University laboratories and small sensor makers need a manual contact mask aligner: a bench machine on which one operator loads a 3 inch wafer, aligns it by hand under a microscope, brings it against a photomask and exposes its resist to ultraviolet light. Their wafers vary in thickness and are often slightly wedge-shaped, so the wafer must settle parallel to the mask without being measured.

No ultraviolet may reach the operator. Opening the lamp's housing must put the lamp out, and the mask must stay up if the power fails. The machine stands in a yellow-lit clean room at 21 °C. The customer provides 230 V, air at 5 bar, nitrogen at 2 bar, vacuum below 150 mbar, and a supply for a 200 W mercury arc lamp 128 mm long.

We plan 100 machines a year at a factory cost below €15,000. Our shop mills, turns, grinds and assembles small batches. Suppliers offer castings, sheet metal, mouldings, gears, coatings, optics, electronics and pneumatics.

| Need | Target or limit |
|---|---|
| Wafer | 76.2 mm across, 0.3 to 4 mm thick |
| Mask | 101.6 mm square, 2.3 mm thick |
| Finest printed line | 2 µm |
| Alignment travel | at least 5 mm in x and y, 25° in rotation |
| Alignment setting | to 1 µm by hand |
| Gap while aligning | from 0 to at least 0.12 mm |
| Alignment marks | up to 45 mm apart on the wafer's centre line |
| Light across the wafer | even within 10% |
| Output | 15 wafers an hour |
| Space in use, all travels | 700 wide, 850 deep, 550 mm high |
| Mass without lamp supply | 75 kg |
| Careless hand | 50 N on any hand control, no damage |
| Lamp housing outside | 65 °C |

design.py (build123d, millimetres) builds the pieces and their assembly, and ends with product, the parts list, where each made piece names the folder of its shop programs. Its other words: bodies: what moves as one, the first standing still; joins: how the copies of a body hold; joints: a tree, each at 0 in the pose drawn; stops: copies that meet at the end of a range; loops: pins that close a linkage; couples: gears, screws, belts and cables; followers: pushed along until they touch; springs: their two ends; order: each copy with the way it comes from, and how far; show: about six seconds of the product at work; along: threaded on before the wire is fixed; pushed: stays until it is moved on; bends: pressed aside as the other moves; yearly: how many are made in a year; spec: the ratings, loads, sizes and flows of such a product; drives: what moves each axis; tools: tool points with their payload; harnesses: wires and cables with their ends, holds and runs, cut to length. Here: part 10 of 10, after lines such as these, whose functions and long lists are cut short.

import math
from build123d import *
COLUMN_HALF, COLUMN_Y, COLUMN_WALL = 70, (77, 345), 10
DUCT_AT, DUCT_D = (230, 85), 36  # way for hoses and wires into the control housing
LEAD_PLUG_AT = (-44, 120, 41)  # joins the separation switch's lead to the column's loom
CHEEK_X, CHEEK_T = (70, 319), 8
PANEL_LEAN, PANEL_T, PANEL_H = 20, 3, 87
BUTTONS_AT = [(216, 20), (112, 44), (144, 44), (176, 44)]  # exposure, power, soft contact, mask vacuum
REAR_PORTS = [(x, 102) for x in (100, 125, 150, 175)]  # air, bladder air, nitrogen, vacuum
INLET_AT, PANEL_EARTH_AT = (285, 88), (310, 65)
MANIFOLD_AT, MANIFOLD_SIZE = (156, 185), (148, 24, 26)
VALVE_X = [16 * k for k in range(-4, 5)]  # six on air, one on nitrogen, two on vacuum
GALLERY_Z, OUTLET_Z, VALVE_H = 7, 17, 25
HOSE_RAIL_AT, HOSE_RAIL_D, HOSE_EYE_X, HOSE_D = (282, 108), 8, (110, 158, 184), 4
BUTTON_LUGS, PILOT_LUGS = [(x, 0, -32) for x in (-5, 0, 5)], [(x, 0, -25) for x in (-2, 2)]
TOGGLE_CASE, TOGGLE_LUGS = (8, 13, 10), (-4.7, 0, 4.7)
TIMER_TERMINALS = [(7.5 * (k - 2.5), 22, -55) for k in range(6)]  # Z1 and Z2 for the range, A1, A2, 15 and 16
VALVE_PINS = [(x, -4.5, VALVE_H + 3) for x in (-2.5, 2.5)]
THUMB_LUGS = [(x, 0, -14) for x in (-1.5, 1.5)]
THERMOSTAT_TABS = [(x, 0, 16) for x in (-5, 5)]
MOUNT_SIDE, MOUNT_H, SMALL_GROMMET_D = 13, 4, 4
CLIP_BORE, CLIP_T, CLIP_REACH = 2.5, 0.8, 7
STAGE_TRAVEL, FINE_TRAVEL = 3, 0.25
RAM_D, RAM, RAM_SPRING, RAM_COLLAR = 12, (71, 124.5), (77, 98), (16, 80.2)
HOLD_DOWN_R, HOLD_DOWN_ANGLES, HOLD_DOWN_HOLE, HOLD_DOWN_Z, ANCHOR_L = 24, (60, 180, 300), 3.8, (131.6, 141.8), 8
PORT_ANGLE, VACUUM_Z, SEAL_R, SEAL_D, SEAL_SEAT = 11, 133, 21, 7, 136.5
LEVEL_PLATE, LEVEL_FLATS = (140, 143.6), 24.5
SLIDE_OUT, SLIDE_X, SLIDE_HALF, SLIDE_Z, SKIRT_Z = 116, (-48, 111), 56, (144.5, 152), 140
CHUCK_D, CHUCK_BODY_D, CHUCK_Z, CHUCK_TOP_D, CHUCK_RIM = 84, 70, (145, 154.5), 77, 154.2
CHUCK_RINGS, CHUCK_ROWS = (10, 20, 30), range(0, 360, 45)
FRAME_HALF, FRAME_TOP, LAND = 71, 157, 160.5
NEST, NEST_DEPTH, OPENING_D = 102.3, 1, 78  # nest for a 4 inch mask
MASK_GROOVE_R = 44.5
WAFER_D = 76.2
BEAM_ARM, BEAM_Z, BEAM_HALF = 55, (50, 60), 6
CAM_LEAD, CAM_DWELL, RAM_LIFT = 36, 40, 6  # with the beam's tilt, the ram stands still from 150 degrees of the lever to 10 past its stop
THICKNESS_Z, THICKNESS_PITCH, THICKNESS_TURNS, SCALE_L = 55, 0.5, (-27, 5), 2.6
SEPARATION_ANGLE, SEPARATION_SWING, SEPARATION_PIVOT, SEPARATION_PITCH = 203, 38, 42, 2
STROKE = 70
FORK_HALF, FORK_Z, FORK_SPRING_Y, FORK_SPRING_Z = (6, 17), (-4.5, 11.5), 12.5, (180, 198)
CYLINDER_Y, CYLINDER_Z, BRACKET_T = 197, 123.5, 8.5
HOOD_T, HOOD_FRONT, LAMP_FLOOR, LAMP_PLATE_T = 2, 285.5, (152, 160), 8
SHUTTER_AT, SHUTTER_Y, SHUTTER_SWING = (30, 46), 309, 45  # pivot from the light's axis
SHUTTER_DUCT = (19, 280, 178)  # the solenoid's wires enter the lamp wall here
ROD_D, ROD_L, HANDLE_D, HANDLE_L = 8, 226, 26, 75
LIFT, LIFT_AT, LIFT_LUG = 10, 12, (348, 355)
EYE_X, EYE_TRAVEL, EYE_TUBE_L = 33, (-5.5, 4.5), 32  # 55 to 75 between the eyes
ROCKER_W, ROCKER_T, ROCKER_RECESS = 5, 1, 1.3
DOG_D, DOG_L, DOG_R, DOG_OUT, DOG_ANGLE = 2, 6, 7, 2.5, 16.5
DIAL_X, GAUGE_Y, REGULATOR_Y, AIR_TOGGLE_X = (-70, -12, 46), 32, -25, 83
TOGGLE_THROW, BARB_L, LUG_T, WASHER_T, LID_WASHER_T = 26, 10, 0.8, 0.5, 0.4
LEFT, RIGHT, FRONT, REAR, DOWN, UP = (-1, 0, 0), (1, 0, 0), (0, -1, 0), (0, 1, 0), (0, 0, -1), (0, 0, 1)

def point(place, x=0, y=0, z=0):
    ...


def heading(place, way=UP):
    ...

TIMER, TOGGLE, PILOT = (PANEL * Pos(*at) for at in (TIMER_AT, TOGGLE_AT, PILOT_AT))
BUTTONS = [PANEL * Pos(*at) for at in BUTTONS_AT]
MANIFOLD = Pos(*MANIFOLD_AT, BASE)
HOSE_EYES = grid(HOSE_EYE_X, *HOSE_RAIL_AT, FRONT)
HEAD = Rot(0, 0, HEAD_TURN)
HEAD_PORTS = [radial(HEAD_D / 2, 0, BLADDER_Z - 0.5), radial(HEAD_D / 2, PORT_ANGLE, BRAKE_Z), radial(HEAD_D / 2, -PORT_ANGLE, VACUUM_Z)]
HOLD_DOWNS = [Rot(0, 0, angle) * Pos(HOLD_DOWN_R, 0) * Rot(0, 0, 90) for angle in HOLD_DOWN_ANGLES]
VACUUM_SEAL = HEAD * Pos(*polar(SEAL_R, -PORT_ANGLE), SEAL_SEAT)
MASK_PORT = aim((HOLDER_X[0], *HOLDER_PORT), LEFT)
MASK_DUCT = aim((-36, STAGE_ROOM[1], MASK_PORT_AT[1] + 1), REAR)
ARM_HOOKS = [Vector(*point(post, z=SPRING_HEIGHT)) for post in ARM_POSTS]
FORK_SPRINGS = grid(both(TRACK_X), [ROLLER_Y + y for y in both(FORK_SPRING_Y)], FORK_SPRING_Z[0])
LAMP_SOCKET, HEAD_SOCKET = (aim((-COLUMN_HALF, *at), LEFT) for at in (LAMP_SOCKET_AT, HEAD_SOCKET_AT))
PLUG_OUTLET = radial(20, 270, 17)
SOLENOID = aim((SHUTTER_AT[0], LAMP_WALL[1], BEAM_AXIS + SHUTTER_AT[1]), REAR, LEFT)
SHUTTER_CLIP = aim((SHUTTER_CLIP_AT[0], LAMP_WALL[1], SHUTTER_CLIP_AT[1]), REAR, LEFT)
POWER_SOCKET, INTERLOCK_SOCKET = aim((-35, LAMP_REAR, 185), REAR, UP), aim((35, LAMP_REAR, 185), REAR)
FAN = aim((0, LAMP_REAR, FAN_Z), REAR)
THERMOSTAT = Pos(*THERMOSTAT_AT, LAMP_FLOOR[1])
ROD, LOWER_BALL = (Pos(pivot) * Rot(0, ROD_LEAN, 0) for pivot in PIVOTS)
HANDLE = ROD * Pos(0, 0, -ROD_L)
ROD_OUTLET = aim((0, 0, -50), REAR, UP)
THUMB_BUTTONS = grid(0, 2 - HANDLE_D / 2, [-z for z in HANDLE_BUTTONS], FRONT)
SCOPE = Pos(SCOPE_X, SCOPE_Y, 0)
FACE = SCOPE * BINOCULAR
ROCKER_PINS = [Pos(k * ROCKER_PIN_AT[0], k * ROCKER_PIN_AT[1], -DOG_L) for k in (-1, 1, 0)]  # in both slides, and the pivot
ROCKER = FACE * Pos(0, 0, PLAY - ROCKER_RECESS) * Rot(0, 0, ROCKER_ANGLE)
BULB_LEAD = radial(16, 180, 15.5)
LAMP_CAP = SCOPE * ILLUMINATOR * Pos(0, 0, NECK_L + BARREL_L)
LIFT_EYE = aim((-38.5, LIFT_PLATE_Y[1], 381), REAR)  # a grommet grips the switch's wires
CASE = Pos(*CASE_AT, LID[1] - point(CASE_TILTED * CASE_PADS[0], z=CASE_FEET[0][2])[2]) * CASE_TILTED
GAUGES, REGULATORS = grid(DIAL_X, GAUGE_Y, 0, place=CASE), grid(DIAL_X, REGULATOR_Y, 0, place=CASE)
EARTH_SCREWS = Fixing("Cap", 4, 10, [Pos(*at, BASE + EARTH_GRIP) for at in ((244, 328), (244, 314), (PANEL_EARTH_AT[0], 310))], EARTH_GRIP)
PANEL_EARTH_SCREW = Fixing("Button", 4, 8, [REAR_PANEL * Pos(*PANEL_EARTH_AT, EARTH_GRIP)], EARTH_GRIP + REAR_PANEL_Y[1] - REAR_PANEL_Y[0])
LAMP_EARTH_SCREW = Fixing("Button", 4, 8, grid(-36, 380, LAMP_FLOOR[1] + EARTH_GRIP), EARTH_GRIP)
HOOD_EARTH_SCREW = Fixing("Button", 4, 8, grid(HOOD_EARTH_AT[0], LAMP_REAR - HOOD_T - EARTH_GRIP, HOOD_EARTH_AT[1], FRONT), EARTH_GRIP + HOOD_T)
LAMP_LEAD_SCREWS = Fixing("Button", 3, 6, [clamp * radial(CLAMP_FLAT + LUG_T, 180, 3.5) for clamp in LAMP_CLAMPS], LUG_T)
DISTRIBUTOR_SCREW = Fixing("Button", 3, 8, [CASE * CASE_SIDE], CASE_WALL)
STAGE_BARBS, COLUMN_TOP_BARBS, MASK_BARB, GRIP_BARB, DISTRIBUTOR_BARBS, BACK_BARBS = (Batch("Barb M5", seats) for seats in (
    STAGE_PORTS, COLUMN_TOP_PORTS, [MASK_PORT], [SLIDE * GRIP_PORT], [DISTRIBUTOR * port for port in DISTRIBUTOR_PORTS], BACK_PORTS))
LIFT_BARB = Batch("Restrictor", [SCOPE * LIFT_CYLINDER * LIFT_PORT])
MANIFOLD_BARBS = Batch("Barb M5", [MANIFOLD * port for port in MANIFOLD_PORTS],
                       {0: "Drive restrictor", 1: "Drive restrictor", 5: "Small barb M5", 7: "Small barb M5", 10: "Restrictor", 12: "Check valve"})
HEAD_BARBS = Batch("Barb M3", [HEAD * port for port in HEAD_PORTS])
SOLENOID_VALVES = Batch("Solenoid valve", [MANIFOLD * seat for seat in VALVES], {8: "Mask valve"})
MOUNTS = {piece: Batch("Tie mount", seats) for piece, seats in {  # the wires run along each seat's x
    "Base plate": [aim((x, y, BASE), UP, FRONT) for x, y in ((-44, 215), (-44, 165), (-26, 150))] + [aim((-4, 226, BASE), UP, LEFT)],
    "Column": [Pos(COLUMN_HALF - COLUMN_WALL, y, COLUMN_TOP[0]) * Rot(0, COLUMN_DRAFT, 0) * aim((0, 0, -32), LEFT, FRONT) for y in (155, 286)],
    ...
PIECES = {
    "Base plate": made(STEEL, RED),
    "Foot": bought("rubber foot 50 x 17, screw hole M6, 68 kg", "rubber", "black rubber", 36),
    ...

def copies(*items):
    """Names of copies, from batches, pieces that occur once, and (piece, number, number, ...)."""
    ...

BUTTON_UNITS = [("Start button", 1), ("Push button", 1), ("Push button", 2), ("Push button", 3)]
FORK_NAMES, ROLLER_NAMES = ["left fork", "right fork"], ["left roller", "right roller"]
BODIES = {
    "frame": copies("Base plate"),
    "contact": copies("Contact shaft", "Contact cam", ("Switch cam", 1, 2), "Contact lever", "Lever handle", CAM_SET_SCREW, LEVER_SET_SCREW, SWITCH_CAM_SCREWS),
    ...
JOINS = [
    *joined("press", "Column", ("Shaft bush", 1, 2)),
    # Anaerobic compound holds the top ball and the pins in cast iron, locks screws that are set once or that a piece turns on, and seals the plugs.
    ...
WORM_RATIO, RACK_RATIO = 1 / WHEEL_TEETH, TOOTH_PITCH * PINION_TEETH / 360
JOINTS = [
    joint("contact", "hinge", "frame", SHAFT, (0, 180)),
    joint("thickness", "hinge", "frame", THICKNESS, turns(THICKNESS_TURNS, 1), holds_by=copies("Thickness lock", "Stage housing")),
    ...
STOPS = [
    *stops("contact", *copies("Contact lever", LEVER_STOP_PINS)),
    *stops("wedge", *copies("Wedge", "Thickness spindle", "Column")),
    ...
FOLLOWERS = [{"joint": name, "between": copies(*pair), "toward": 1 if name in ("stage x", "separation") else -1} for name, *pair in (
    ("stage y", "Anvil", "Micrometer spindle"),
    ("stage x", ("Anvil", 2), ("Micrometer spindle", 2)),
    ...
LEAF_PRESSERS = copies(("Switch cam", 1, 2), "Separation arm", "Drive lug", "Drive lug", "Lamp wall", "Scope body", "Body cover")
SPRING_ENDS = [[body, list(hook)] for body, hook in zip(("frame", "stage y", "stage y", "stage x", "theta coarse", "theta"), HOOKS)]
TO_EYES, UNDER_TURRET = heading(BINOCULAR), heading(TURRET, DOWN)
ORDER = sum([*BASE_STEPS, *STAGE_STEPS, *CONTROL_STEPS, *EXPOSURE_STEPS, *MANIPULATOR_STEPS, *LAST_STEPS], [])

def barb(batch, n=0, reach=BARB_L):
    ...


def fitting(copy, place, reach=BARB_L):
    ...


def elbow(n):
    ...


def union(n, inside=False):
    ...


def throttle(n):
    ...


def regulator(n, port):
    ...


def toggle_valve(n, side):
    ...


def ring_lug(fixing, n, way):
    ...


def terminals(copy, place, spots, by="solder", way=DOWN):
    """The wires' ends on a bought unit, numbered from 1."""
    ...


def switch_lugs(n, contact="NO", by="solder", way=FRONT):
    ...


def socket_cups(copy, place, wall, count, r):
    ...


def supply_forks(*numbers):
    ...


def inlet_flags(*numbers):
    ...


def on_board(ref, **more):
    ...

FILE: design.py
def tie(piece, n, bundle):
    mounts = MOUNTS[piece]
    return {"tie": mounts.copies[n], "at": point(mounts.seats[n], z=MOUNT_H + bundle / 2), "along": heading(mounts.seats[n], RIGHT)}


def fork(at, way):
    return {"at": list(at), "along": list(way)}


def laid(start, length, *via, **how):
    return {"via": [start, length, *[list(p) for p in via[:-1]], via[-1]], **how}


def dressed(start, *via, **how):
    return laid(start, 0, *via, dressed=True, **how)


def wires(start, first, end, nets, size="AWG26", amps=0.2, pin=1):
    """A wire for each net, from that pin of one end onward, to the pins of the other in turn."""
    return [[net, f"{start}.{first + k}", f"{end}.{pin + k}", f"{size} {COLOURS.get(net, 'white')}", amps] for k, net in enumerate(nets.split())]


def loose_end(at, way):
    return {"by": "open", "at": list(at), "out": list(Vector(way).normalized())}


def duct(across, up):
    """A lane through the duct, from the control housing into the column."""
    return [(x, DUCT_AT[0] + across, DUCT_AT[1] + up) for x in (CHEEK_X[0] + CHEEK_T, COLUMN_HALF - COLUMN_WALL)]


def line(name, start, end, length, *via, how=None, **carries):
    return {"name": name, "ends": {"a": start, "b": end}, "runs": [laid("a", length, *via, "b", **how or {})], **carries}


def power_line(name, start, end, nets, size, amps, *via, after="@rear panel"):
    return line(name, start, end, 0, *via, how={"dressed": True}, wires=wires("a", 1, "b", nets, size, amps), after=after)


def hose(name, *run, **more):
    return line(f"{name} hose", *run, cables=[{**HOSE, "from": "a", "to": "b"}], **more)


def inner_hose(name, start, end, before, hold=None, behind=()):
    """A hose in the housings. Before and behind its tie stand the free length and the points that it passes."""
    if not hold:
        return hose(name, start, end, *before, after="@rear panel")
    return hose(name, start, end, 0, after="@rear panel", holds={"tie": hold}, runs=[laid("a", *before, "tie"), laid("tie", *behind, "b")])


def feed_hose(name, n, eye, port, length):
    """From a union in the rear panel, through an eye of the hose rail, to the manifold."""
    hold = {"by": "Hose rail-1", "at": point(HOSE_EYES[eye]), "along": heading(HOSE_EYES[eye])}
    return inner_hose(name, union(n, True), barb(MANIFOLD_BARBS, port), [47], hold, (length, (point(MANIFOLD_BARBS.seats[port])[0] - 6, 240, 62)))


def valve_hose(name, n, lane, end, length, *via, **tied):
    """From a valve's outlet, through the duct."""
    rise = (MANIFOLD_AT[0] + VALVE_X[n] - 4, DUCT_AT[0] + lane[0], 62)
    return inner_hose(name, barb(MANIFOLD_BARBS, n), end, (length, rise, *duct(*lane), *via), **tied)


def box_hose(name, start, end, length, *via):
    return hose(name, start, end, length, *[point(CASE, *p) for p in via], after=DISTRIBUTOR_SCREW.copies[0])


HOSE, THIN_HOSE, SOFT_HOSE = {"kind": "white PU hose 4x2.5", "d": HOSE_D}, {"kind": "white PU hose 3x1.8", "d": 3}, {"kind": "white silicone hose 3x1.5", "d": 3}
COLOURS = {"L": "brown", "N": "blue", "PE": "green-yellow", "+24V": "red", "FUSED": "red", "ON": "orange", "RUN": "violet", "+6V": "yellow", "GND": "black"}
GASES = ("Air", "Bladder", "Nitrogen")
OUTER_LINES = [
    line("Illuminator cable", {"on": "Bulb holder-1", "by": "lead", "at": point(LAMP_CAP * BULB_LEAD), "out": list(DOWN)},
         {"on": "Illuminator socket-1", "drawn": "Illuminator plug-1", "by": "M12 2", "at": point(LAMP_SOCKET, z=30), "out": list(LEFT),
          "fitted_in_place": True},
         585, (-230, -10, 187), (-243, -10, 112), (-248, -16, 58), (-215, -30, 8), (-214, 10, 3), (-210, 60, 3), (-165, 150, 3), (-150, 235, 30),
         cables=[{"kind": "white 2x0.25 flexible cable", "d": 3.6, "from": "a", "to": "b",
                  "cores": [["+6V", "1", "1", "brown", 2.5], ["GND", "2", "2", "blue", 2.5]]}]),
    hose("Mask holder", barb(MASK_BARB), barb(STAGE_BARBS), 235, (-130, -14, 152), (-150, 0, 105), (-128, 18, 54)),
    hose("Slide", barb(GRIP_BARB), union(1), 378, (219, 72, 151), (222, 82, 105), (220, 66, 60), (190, 36, 40), (140, 32, 41), (102, 54, 61)),
    hose("Y brake", elbow(1), elbow(3), 225, (80, 166, 240), (70, 186, 176)),
    hose("X brake", elbow(2), barb(COLUMN_TOP_BARBS, 4), 255, (-78, 223, 308), (-98, 227, 252), (-68, 231, 198)),
    hose("Microscope lift", barb(LIFT_BARB), barb(COLUMN_TOP_BARBS, 3), 450, (-64, 8, 362), (-72, 22, 312), (-85, 85, 272), (-88, 160, 275), (-66, 204, 228)),
    hose("Air supply", barb(BACK_BARBS, 3), loose_end((0, -99, 204), (1, 0.15, -0.2)), 610,
         (198, 318, 142), (196, 285, 122.5), (197, 198, 123), (218, 160, 128), (225, 100, 152), (194, 5, 178), (137, -46, 182), (68, -83, 190)),
    hose("Nitrogen supply", barb(BACK_BARBS, 4), loose_end((122, -160, 192), (1, 1, 0)), 575,
         (222, 315, 142), (218, 282, 122.5), (211, 195, 123), (231, 157, 128), (236, 80, 156), (210, -40, 182), (164, -115, 188)),
    hose("Vacuum supply", union(5), loose_end((72, -126, 250), (1, 0.9, -0.5)), 755,
         (215, 385, 118), (292, 350, 135), (325, 295, 132), (340, 240, 132), (336, 160, 138), (308, 95, 152), (258, 25, 180), (196, -25, 197), (130, -74, 221)),
    *[hose(f"{name} link", barb(BACK_BARBS, n), union(n + 2), 220, (REAR_PORTS[n][0] + 12, 360, 225), (REAR_PORTS[n][0] + 3, 388, 135))
      for n, name in enumerate(GASES)],
]

INNER_LINES = [
    feed_hose("Air feed", 2, 0, 9, 130),
    feed_hose("Nitrogen feed", 4, 1, 10, 110),
    feed_hose("Vacuum feed", 5, 2, 12, 115),
    inner_hose("Slide feed", barb(MANIFOLD_BARBS, 11), union(1, True), (220, (210, 232, 62), (190, 236, 106), (110, 226, 110)), tie("Left cheek", 1, 4),
               (95, (84, 160, 84))),
    inner_hose("Hard contact", barb(MANIFOLD_BARBS, 6), barb(SOLENOID_VALVES, 7, VALVE_H + 6), (115, (190, 226, 76), (197, 208, 108))),
    valve_hose("Mirror house return", 0, (-8, -11), throttle(0), 135, (38, 210, 92)),
    valve_hose("Mirror house advance", 1, (8, -11), throttle(1), 160, (42, 258, 82), hold=tie("Column", 1, 4), behind=(66, (43, 316, 104))),
    valve_hose("Lift valve", 2, (0, -12), barb(COLUMN_TOP_BARBS, 1), 170, hold=tie("Base plate", 3, 4), behind=(120, (-44, 208, 70))),
    valve_hose("X brake valve", 3, (4, -5), barb(COLUMN_TOP_BARBS, 2), 256, (-30, 232, 92)),
    valve_hose("Y brake valve", 4, (12, -4), barb(COLUMN_TOP_BARBS, 0), 204, (40, 252, 94)),
]

MASK_HOSE = {
    "name": "Mask vacuum hose",
    "after": STAGE_BARBS.copies[1],
    "ends": {"valve": {**barb(MANIFOLD_BARBS, 8), "after": "@rear panel"}, "stage": barb(STAGE_BARBS, 1)},
    "holds": {"tie": {**tie("Base plate", 2, 4), "after": "@rear panel"}},
    "runs": [laid("valve", 330, (216, 226, 62), *duct(-4, -5), (0, 210, 60), "tie"),
             laid("tie", 140, point(MASK_DUCT, 1.5, 0, 30), point(MASK_DUCT, 1.5, 0, -8), "stage")],
    "cables": [{**HOSE, "from": "valve", "to": "stage"}],
}

HEAD_HOSES = {
    "name": "Head hoses",
    "after": "@rear panel",
    "ends": {"bladder in": union(3, True), "brake in": barb(MANIFOLD_BARBS, 5), "wafer in": barb(MANIFOLD_BARBS, 7),
             **{name: barb(HEAD_BARBS, n, 6) for n, name in enumerate(("bladder", "brake", "wafer"))}},
    "holds": {"duct fork": fork((100, 222, 88), LEFT), "tie": tie("Column", 0, 6.5)},
    "runs": [
        laid("bladder in", 125, (124, 245, 94), "duct fork"), laid("brake in", 100, (160, 226, 68), "duct fork"),
        laid("wafer in", 135, (185, 230, 72), "duct fork"),
        laid("duct fork", 122, *duct(-10, 4), (44, 200, 94), "tie"),
        laid("tie", 184, (38, 95, 118), (41, 62, 118), (54, 16, 121), "bladder"),
        laid("tie", 175, (32, 95, 118), (37, 62, 119), (51, 26, 130), "brake"),
        laid("tie", 195, (44, 95, 118), (46, 62, 119), (58, 8, 126), "wafer"),
    ],
    "cables": [{**kind, "from": f"{name} in", "to": name} for name, kind in (("bladder", SOFT_HOSE), ("brake", THIN_HOSE), ("wafer", SOFT_HOSE))],
}

SHUTTER_WIRES = {
    "name": "Shutter wires",
    "after": "@rear panel",
    "ends": {"J6": on_board("J6", fitted_in_place=True),
             "solenoid": {"on": "Shutter solenoid-1", "by": "lead", "at": point(SOLENOID, 0, -12.5, 7), "out": list(DOWN), "row": list(RIGHT)}},
    "holds": {"tie": {"tie": "Drive cylinder-1", "at": [12, 258, CYLINDER_Z], "along": list(REAR), "after": "@column top"},
              "clip": {"by": "Cable clip-1", "at": point(SHUTTER_CLIP, CLIP_REACH, 0, CLIP_BORE / 2 + CLIP_T), "along": list(UP), "after": "@column top"}},
    "runs": [
        laid("J6", 160, (99, 246, 84), *duct(4, 2), (22, 240, 114), "tie", cover="sleeve"),
        laid("tie", 140, (*SHUTTER_DUCT[:2], 136), (*SHUTTER_DUCT[:2], 172), (22, 289, 190), "clip", cover="sleeve"),
        laid("clip", 47, "solenoid", cover="sleeve"),
    ],
    "wires": [*wires("J6", 1, "solenoid", "EXPOSE", "AWG24 PTFE"), *wires("J6", 3, "solenoid", "GND", "AWG24 PTFE", pin=2)],
}

POWER_LINES = [
    power_line("Mains wires", inlet_flags(0, 1), supply_forks(0, 1), "L N", "0.75 mm2", 0.3, (290, 314, 55)),
    power_line("Earth wire", inlet_flags(2), ring_lug(EARTH_SCREWS, 0, RIGHT), "PE", "0.75 mm2", 0, (273, 316, 68), (278, 328, 52), (276, 328, 37)),
    power_line("Supply earth wire", supply_forks(2), ring_lug(EARTH_SCREWS, 1, RIGHT), "PE", "0.75 mm2", 0, (274, 308, 55), (274, 314, 37)),
    power_line("Panel earth wire", {**ring_lug(PANEL_EARTH_SCREW, 0, DOWN), "after": "@rear panel"}, ring_lug(EARTH_SCREWS, 2, REAR), "PE", "0.75 mm2", 0,
               (PANEL_EARTH_AT[0], 338, 37), after=EARTH_SCREWS.copies[2]),
    power_line("Supply wires", supply_forks(4, 3), on_board("J1"), "+24V GND", "AWG20", 2, (260, 310, 56), (244, 312, 80), (215, 312, 80)),
]

VALVE_NETS = ["HOME", "ADVANCE", "LIFT", "X_BRAKE", "Y_BRAKE", "LOCK", "HARD", "WAFER", "MASK"]
CONTROL_LOOM = {
    "name": "Control loom",
    "after": "@rear panel",
    "ends": {
        **{ref: on_board(ref) for ref in ("J2", "J8")}, "J3": on_board("J3", keyed="its wires are too short to reach J4"),
        **{f"button {n}": terminals(copy, place, BUTTON_LUGS) for n, (copy, place) in enumerate(zip(copies(*BUTTON_UNITS), BUTTONS), 1)},
        **{f"valve {n}": terminals(SOLENOID_VALVES.copies[n - 1], seat, VALVE_PINS, way=FRONT) for n, seat in enumerate(SOLENOID_VALVES.seats, 1)},
        "timer": terminals("Timer-1", TIMER, TIMER_TERMINALS, "ferrule"),
        "pilot": terminals("Contact lamp-1", PILOT, PILOT_LUGS),
        "range": terminals("Range switch-1", TOGGLE, [(0, y, -PANEL_T - TOGGLE_CASE[2] - 6) for y in TOGGLE_LUGS[:2]]),
    },
    "holds": {
        "rear tie": tie("Power supply", 0, 7), "front tie": tie("Power supply", 1, 7), "panel tie": tie("Manifold", 0, 4.4),
        "main fork": fork((244, 204, 75.5), FRONT), "panel fork": fork((232, 162, 66), LEFT),
        **{f"button fork {n}": fork((BUTTONS_AT[n - 1][0] + 12, 164, 57), LEFT) for n in (3, 4)},
        **{f"valve fork {n}": fork((MANIFOLD_AT[0] + VALVE_X[n - 1] + 9, 166, 89), LEFT) for n in range(2, 10)},
    },
    "runs": [
        dressed("J3", (216, 280, 73), (244, 274, 75.5), "rear tie"),
        dressed("J2", (204, 278, 79), (242, 278, 80), "rear tie"),
        dressed("J8", (194, 282, 76), (210, 286, 85), (244, 283, 82), "rear tie"),
        dressed("rear tie", "front tie"), dressed("front tie", "main fork"),
        dressed("main fork", (250, 195, 76), (274, 195, 74), "timer"),
        dressed("main fork", (244, 186, 80), (242, 166, 89), "valve fork 9"),
        *[dressed(f"valve fork {n + 1}", f"valve fork {n}") for n in range(2, 9)],
        *[dressed(f"valve fork {max(n, 2)}", (MANIFOLD_AT[0] + x, 167, 89), f"valve {n}") for n, x in enumerate(VALVE_X, 1)],
        dressed("main fork", (244, 186, 73), (244, 162, 66), "panel fork"),
        dressed("panel fork", (220, 162, 72), (217, 160, 85), "pilot"),
        dressed("panel fork", (217, 156, 63), "range"),
        dressed("panel fork", (222, 160, 58), (216, 156, 40), "button 1"),
        dressed("panel fork", (222, 165, 60), (215, 166.8, 53), "panel tie"),
        dressed("panel tie", "button fork 4"), dressed("button fork 4", "button fork 3"),
        *[dressed(f"button fork {max(n, 3)}", (BUTTONS_AT[n - 1][0], 163, 59), f"button {n}") for n in (2, 3, 4)],
    ],
    "wires": [
        *wires("J2", 1, "button 1", "CONTACT START GND"), *wires("J2", 4, "button 2", "FUSED ON GND", "AWG22", 1.6),
        *wires("J2", 7, "button 3", "ON SOFT GND"), *wires("J2", 10, "button 4", "ON MASK GND"),
        *wires("range", 1, "timer", "Z1 Z2"), *wires("J8", 1, "timer", "EXPOSE GND RUN START", pin=3), *wires("J8", 6, "pilot", "CONTACT GND"),
        *[wire for n, net in enumerate(VALVE_NETS, 1) for wire in wires("J3", n, f"valve {n}", net)],
        *wires("J3", 10, "valve 9", "GND", amps=0.6, pin=2),
        *[wire for n in range(1, 9) for wire in wires(f"valve {n + 1}", 2, f"valve {n}", "GND", amps=0.5, pin=2)],
    ],
}

SEPARATION_LEAD = {  # soldered to the switch on the bench, and led through the duct as the housing goes on
    "name": "Separation lead",
    "after": "@beam",
    "ends": {"switch": switch_lugs(3),
             "plug": {"by": "JST SM 2", "at": list(LEAD_PLUG_AT), "out": list(FRONT), "row": list(RIGHT), "mates": "Column loom.switch 3",
                      "fitted_in_place": True, "after": "@rear panel"}},
    "holds": {"tie": {"tie": "Beam-1", "at": [-3.5, 44, BEAM_Z[1] + 1.2], "along": list(REAR)}},
    "runs": [dressed("switch", "tie"),
             laid("tie", 124, (-9, 57, 66), (-26, 56, 66), (-36, 50, 54), point(MASK_DUCT, -2.6, 1.5, -6), point(MASK_DUCT, -2.6, 1.5, 28), "plug")],
    "wires": wires("switch", 1, "plug", "RAISED CONTACT", "AWG26 silicone"),
}

COLUMN_LOOM = {
    "name": "Column loom",
    "after": "@rear panel",
    "ends": {
        **{ref: on_board(ref) for ref in ("J5", "J7")}, "J4": on_board("J4", keyed="its wires are too short to reach J3"),
        "bulb": socket_cups("Illuminator socket-1", LAMP_SOCKET, COLUMN_WALL, 2, 2.5), "head": socket_cups("Head socket-1", HEAD_SOCKET, COLUMN_WALL, 6, 2.75),
        "switch 1": switch_lugs(1, "NC"), "switch 2": switch_lugs(2),
        "switch 3": {"by": "JST SM 2", "at": list(LEAD_PLUG_AT), "out": list(REAR), "row": list(RIGHT), "mates": "Separation lead.plug"},
        "switch 4": switch_lugs(4, "NC", "spade 2.8"), "switch 5": switch_lugs(5, by="spade 2.8"),
    },
    "holds": {
        "cheek tie": tie("Left cheek", 0, 5.6), "rear tie": tie("Base plate", 0, 3.4), "front tie": tie("Base plate", 1, 3.4),
        "duct fork": fork((40, 233, 98), LEFT), "socket fork": fork((-12, 254, 88), LEFT), "cam fork": fork((-46, 142, 104), UP),
    },
    "runs": [
        dressed("J4", (90, 278, 72), (89, 290, 84), (85, 286, 96), "cheek tie"),
        dressed("J7", (90, 307, 80), (85, 300, 96), "cheek tie"),
        dressed("J5", (100, 310, 74), (87, 296, 98), "cheek tie"),
        dressed("cheek tie", (86, 255, 96), (96, 244, 96), (92, 231, 96), *duct(1, 11), "duct fork", cover="spiral"),
        dressed("duct fork", (24, 231, 100), (24, 222, 126), (46, 200, 131), (54, 150, 131), (55, 106, 134), "switch 5"),
        dressed("duct fork", (22, 236, 98), (4, 254, 90), "socket fork"),
        dressed("socket fork", (-24, 256, 92), (-34, 260, 100), "head"),
        dressed("socket fork", (-26, 258, 84), (-30, 260, 60), "bulb"),
        dressed("socket fork", (-26, 250, 84), (-40, 240, 60), (-44, 234, 41), "rear tie"),
        dressed("rear tie", "front tie"),
        dressed("front tie", "switch 3"),
        dressed("front tie", (-46, 142, 42), "cam fork"),
        dressed("cam fork", (-50, 140, 126), (-56.5, 116, 124), "switch 1"),
        dressed("cam fork", (-46, 138, 119), (-50.4, 120, 117), "switch 2"),
        dressed("cam fork", (-46, 146, 116), (-55, 160, 122), (-55, 160, 134.8), "switch 4"),
    ],
    "wires": [
        *[wire for n, nets in enumerate(("LOGIC UP", "LOGIC RAISED", "RAISED CONTACT", "LOGIC AWAY", "RUN EXPOSE"))
          for wire in wires("J4", 2 * n + 1, f"switch {n + 1}", nets)],
        *wires("J5", 1, "bulb", "+6V GND", "AWG22", 2.5), *wires("J7", 1, "head", "LOGIC X_FREE LOGIC Y_FREE RUN ADVANCE"),
    ],
}

HEAD_LOOM = {
    "name": "Head loom",
    "ends": {
        "plug": {"on": "Head socket-1", "drawn": "Head plug-1", "by": "M12 8", "at": point(HEAD_SOCKET * PLUG_OUTLET), "out": list(UP),
                 "fitted_in_place": True},
        **{f"thumb {n}": terminals(f"Thumb switch-{n}", HANDLE * place, THUMB_LUGS, way=REAR) for n, place in enumerate(THUMB_BUTTONS, 1)},
        "lift": switch_lugs(7, way=LEFT),
    },
    "holds": {
        "rod end": fork(point(HANDLE, z=-26), heading(ROD)),
        "rod tie": {"tie": "Scan rod-1", "at": point(ROD * ROD_OUTLET, 9, 0, ROD_D / 2 + 1.5), "along": heading(ROD)},
        "outer tie": tie("Upper arm", 0, 3), "inner tie": tie("Upper arm", 1, 3), "arm tie": tie("Scope arm", 0, 4), "box tie": tie("Focus box", 0, 2.4),
        "plate eye": {"by": "Small grommet-1", "at": point(SCOPE * LIFT_EYE, z=-2.5), "along": list(REAR)},
    },
    "runs": [
        dressed("thumb 1", point(HANDLE, 0, 3, -38), point(HANDLE, z=-33), "rod end"),
        dressed("thumb 2", *[point(HANDLE, 0, y, z) for y, z in ((3, -54), (5.4, -48), (5.4, -38), (0, -31))], "rod end"),
        dressed("rod end", point(ROD * ROD_OUTLET, -5), point(ROD * ROD_OUTLET, 3, 0, ROD_D / 2 + 1.5), "rod tie"),
        laid("rod tie", 90, (-184, 88, 357), (-172, 104, 350), (-156, 96, 354), "outer tie", cover="sleeve"),
        dressed("outer tie", "inner tie", cover="sleeve"),
        dressed("inner tie", (-70, 90, 356.5), (-69, 108, 357), (-68, 108, 379), (-46, 107, 383), "arm tie", cover="sleeve"),
        dressed("lift", (-57, 19.5, 388.5), (-57, 10, 386), (-53.5, 12, 381), "plate eye", cover="sleeve"),
        laid("plate eye", 42, (-54, 40, 381), "box tie", cover="sleeve"),
        dressed("box tie", (-44.2, 68, 386), (-44.2, 69, 402), (-44.2, 100, 402), (-45, 107, 384), "arm tie", cover="sleeve"),
        laid("arm tie", 420, (-60, 175, 378), (-100, 230, 335), (-105, 258, 235), "plug", cover="grey braid"),
    ],
    "wires": [wire for n, (end, nets) in enumerate((("thumb 1", "LOGIC X_FREE"), ("thumb 2", "LOGIC Y_FREE"), ("lift", "RUN ADVANCE")))
              for wire in wires("plug", 2 * n + 1, end, nets, "AWG28 silicone")],
}

LAMP_WIRES = {  # they carry the 5 kV strike, in a socket and on a side of their own; each joint is sleeved
    "name": "Lamp wires",
    "after": "@lamp floor",
    "ends": {
        "socket": socket_cups("Lamp supply socket-1", POWER_SOCKET, HOOD_T, 3, 6.5),
        "anode": ring_lug(LAMP_LEAD_SCREWS, 0, FRONT),
        "cathode": ring_lug(LAMP_LEAD_SCREWS, 1, REAR),
        "earth": ring_lug(LAMP_EARTH_SCREW, 0, FRONT),
    },
    "holds": {"fork": fork(point(POWER_SOCKET, z=-32), FRONT)},
    "runs": [
        laid("socket", 23, "fork", cover="shrink"),
        dressed("fork", (-35, 335, 196), (-35, 304, 196), (-12, 304, 182), "anode"),
        dressed("fork", (-40, 345, 200), (-42, 356, 240), (-40, 362, 300), (-30, 376, 315), (-11, 374, 315), "cathode"),
        dressed("fork", (-35, 342, 184), (-36, 342, 164), "earth"),
    ],
    "wires": [["LAMP+", "socket.1", "anode.1", "AWG18 red PTFE 5000 V", 3.5], ["LAMP-", "socket.3", "cathode.1", "AWG18 white PTFE 5000 V", 3.5],
              ["PE", "socket.2", "earth.1", "AWG18 green-yellow PTFE"]],
}
INTERLOCK_WIRES = {
    "name": "Interlock wires",
    "after": "@lamp floor",
    "ends": {
        "socket": socket_cups("Interlock socket-1", INTERLOCK_SOCKET, HOOD_T, 5, 4),
        "door": switch_lugs(6),
        "hood": ring_lug(HOOD_EARTH_SCREW, 0, DOWN),
        "cut-out": terminals("Thermostat-1", THERMOSTAT, THERMOSTAT_TABS, way=REAR),
        "fan": {"on": "Lamp fan-1", "by": "lead", "at": point(FAN, 0, 10), "out": list(FRONT), "row": list(RIGHT)},
    },
    "holds": {"fork": fork(point(INTERLOCK_SOCKET, z=-32), FRONT), "door fork": fork((33.5, 328, 165), FRONT)},
    "runs": [
        laid("socket", 23, "fork"),
        dressed("fork", (32, 345, 170), "door fork"), dressed("door fork", "door"),
        dressed("door fork", (24, 318, 162), (-10, 318, 162), (-28, 320, 164), (-28, 320, 176), "cut-out"),
        dressed("fork", (30, 348, 196), (31, 360, 205), (33, 386, 205), "hood"),
        dressed("fork", (44, 352, 196), (44, 382, 215), (42, 386, 280), (0, 386, 296), "fan"),
    ],
    "wires": [["DOOR", "socket.1", "door.1", "AWG24 black PTFE", 0.1], ["DOOR SHUT", "door.2", "cut-out.1", "AWG24 black PTFE", 0.1],
              ["COOL", "socket.2", "cut-out.2", "AWG24 black PTFE", 0.1], ["PE", "socket.5", "hood.1", "AWG18 green-yellow PTFE"],
              ["FAN+", "socket.3", "fan.1", "AWG26 red PTFE", 0.1], ["FAN-", "socket.4", "fan.2", "AWG26 blue PTFE", 0.1]],
}
BOX_LINES = [
    box_hose("Air inlet", barb(BACK_BARBS, 8), toggle_valve(1, -1), 145, (40, -58, -62)),
    box_hose("Nitrogen inlet", barb(BACK_BARBS, 9), toggle_valve(0, -1), 150, (72, -30, -76)),
    box_hose("Air toggle", toggle_valve(1, 1), barb(DISTRIBUTOR_BARBS, 0), 80, (92, -2, -62)),
    box_hose("Nitrogen toggle", toggle_valve(0, 1), regulator(2, 0), 125, (66, 8, -76)),
    box_hose("Air regulator", barb(DISTRIBUTOR_BARBS, 2), regulator(0, 0), 240, (70, 36, -82), (-40, 0, -84)),
    box_hose("Bladder regulator", barb(DISTRIBUTOR_BARBS, 1), regulator(1, 0), 180, (75, 16, -84), (15, -12, -78)),
    *[box_hose(f"{name} gauge", regulator(n, 1), fitting(f"Gauge-{n + 1}", GAUGES[n] * Rot(180, 0, 0), 42), 80, (DIAL_X[n], 9, -67))
      for n, name in enumerate(GASES)],
    *[box_hose(f"{name} outlet", regulator(n, 2), barb(BACK_BARBS, 5 + n), 140 + 10 * n, (DIAL_X[n] - 28, -18, -62)) for n, name in enumerate(GASES)],
]


product = {
    "name": "Manual contact mask aligner",
    "yearly": 100,
    "pieces": {name: entry if "bought" in entry else {"folder": name.lower().replace(" ", "_"), **entry} for name, entry in PIECES.items()},
    "bodies": BODIES,
    "joins": JOINS,
    "joints": JOINTS,
    "stops": STOPS,
    "loops": [
        {"between": ["sliding ball", "mirror house"], "type": "ball", "at": point(LOWER_BALL), "axis": heading(ROD)},
        *[{"between": ["eye rocker", name], "type": "slot", "at": point(FACE * pin, z=DOG_L - ROCKER_T), "axis": TO_EYES, "along": heading(ROCKER, RIGHT)}
          for name, pin in zip(("left eye", "right eye"), ROCKER_PINS)],
    ],
    "couples": [
        {"follows": "wedge", "drive": "thickness", "ratio": THICKNESS_PITCH / 360, "between": copies("Wedge", "Thickness spindle")},
        {"follows": "focus", "drive": "focus pinion", "ratio": RACK_RATIO, "between": copies("Focus rack", "Focus pinion")},
    ],
    "followers": [*FOLLOWERS, {"joint": "focus pinion", "between": copies("Worm wheel", "Focus worm"), "pushed": True}],
    "bends": [[f"Microswitch leaf-{n}", presser] for n, presser in zip((1, 2, 3, 4, 5, 6, 7, 7), LEAF_PRESSERS)],
    "springs": [
        *[{"copy": spring, "from": SPRING_ENDS[2 * k], "to": SPRING_ENDS[2 * k + 1]}
          for k, spring in enumerate(copies(("Return spring", 1, 2), "Theta spring"))],
        {"copy": "Ram spring-1", "from": ["ram", [0, 0, RAM_SPRING[0]]], "to": ["theta", [0, 0, RAM_SPRING[1]]]},
        {"copy": "Separation spring-1", "from": ["beam", list(ARM_HOOKS[0])], "to": ["separation", list(ARM_HOOKS[1])]},
        *[{"copy": f"Hold-down spring-{n}", "from": ["ram", point(HEAD * seat, z=HOLD_DOWN_Z[0])], "to": ["levelling", point(HEAD * seat, z=HOLD_DOWN_Z[1])]}
          for n, seat in enumerate(HOLD_DOWNS, 1)],
        {"copy": "Vacuum seal-1", "from": ["ram", point(VACUUM_SEAL)], "to": ["levelling", point(VACUUM_SEAL, z=LEVEL_PLATE[0] - SEAL_SEAT)]},
        *[{"copy": f"Roller spring-{k + 1}", "from": [FORK_NAMES[k // 2], point(seat)], "to": ["mirror house", [*point(seat)[:2], FORK_SPRING_Z[1]]]}
          for k, seat in enumerate(FORK_SPRINGS)],
    ],
    "drives": [
        {"joint": "mirror house", "by": copies("Drive cylinder", "Drive rod"), "rated": 125, "peak": 157, "speed": 70, "brake": False},
        {"joint": "lift", "by": copies("Lift rod", "Lift cylinder"), "rated": 85, "peak": 95, "speed": 30, "brake": False},
        {"joint": "shutter", "by": copies("Shutter solenoid", "Solenoid shaft"), "rated": 0.02, "peak": 0.04, "speed": 900, "brake": False},
    ],
    "tools": [{"on": "Chuck-1", "at": [SLIDE_OUT, 0, CHUCK_Z[1]], "payload_kg": 0.05}],
    # Supplies
    # 230 V, 0.3 A: mains inlet with switch and 1 A fuse, to the power supply; they and the rear panel each have an earth screw in the base plate.
    # 24 V, 2.2 A: power supply to the relay board and its 2 A fuse, which serves the timer, buttons, contact lamp, six microswitches,
    #   two thumb switches, nine valves (1.5 W each) and the shutter solenoid (4 W); a 1 A fuse behind it guards the switches and the head loom.
    # 6 V, 2.5 A: converter on the relay board to the socket in the column, then the illuminator cable.
    # 57 V, 3.5 A, struck at 5 kV: a separate lamp supply to the high-voltage socket in the hood.
    # 24 V, 0.1 A: from the lamp supply through a second socket to the fan, which so runs whenever the lamp burns, and to its interlock loop:
    #   the door's microswitch and the thermal cut-out.
    # Air, 5 bar: pneumatic box, then valves 1 to 6: mirror house back and forward, microscope lift, X, Y and head brakes.
    #   A regulator at the cylinder lowers the pressure that runs the mirror house forward.
    # Air, 2 bar: pneumatic box to the bladder; its regulator gives no more.
    # Nitrogen, 1 bar: pneumatic box, restrictor, valve 7 with its bleed, then at about 20 mbar through valve 8 under the wafer.
    # Vacuum: rear panel, by the grip valve to the wafer on the transport slide, by valve 8 to the raised wafer and by valve 9 to the mask.
    #   Valve 9 is open without current and vents only while the mask button is in; a check valve at the manifold holds the vacuum if the pump stops.
    "harnesses": [*OUTER_LINES, *INNER_LINES, *BOX_LINES, MASK_HOSE, HEAD_HOSES, *POWER_LINES, CONTROL_LOOM, SEPARATION_LEAD, COLUMN_LOOM, HEAD_LOOM,
                  SHUTTER_WIRES, LAMP_WIRES, INTERLOCK_WIRES],
    "order": ORDER,
    "show": [
        {"move": {"transport": -SLIDE_OUT, "separation lever": -SEPARATION_SWING, "right eye": EYE_TRAVEL[1]}, "seconds": 1},
        {"move": {"contact": 180, "right eye": -3, "turret": -90}, "seconds": 0.8},
        {"move": {"separation lever": 0, "scan x": 30, "scan y": 15, "focus knob": 360}, "seconds": 0.7},
        {"move": {"x coarse": 540, "y coarse": -540, "theta coarse": -10, "scan x": 0, "scan y": 0, "focus knob": 0}, "seconds": 1},
        {"move": {"separation lever": -SEPARATION_SWING}, "seconds": 0.4},
        {"move": {"exposure button": -2, "lift": LIFT}, "seconds": 0.4},
        {"move": {"exposure button": 0, "mirror house": STROKE}, "seconds": 1},
        {"move": {"shutter": SHUTTER_SWING}, "seconds": 0.2},
        {"light": True, "seconds": 0.6},
        {"move": {"shutter": 0}, "seconds": 0.2},
        {"move": {"mirror house": 0}, "seconds": 0.8},
        {"move": {"lift": 0}, "seconds": 0.3},
    ],
    "spec": {
        "grams": 65000,  # without the lamp's supply, which stands apart
        "mates": [["Chuck-1", "wafer chuck 76.2"], ["Mask holder-1", "mask nest 101.6"]],
        "wafer": WAFER_D,
        "volts": 230,
        "watts": 250,
        "bar": 5,
        "mbar": 150,
        "work": [
            {"drive": "contact", "by": "hand", "out": "ram", "travel": RAM_LIFT},
            *[{"drive": f"{axis} coarse", "by": "finger", "out": f"stage {axis}", "travel": 2 * STAGE_TRAVEL} for axis in "xy"],
        ],
        "flows": [
            {"of": "vacuum", "in": [0, -MASK_GROOVE_R, LAND + NEST_DEPTH + 0.25], "out": point(MASK_PORT, z=BARB_L - 1)},
            {"of": "air", "bar": 5, "in": point(MANIFOLD_BARBS.seats[9], z=BARB_L - 1), "out": point(MANIFOLD, VALVE_X[0], 0, GALLERY_Z)},
            {"of": "air", "bar": 5, "in": point(DISTRIBUTOR_BARBS.seats[0], z=BARB_L - 1), "out": point(DISTRIBUTOR_BARBS.seats[2], z=BARB_L - 1)},
            {"of": "vacuum", "in": [CHUCK_RINGS[0], 0, LEVEL_PLATE[1] - 0.3], "out": point(HEAD * HEAD_PORTS[2], z=5)},
        ],
    },
}
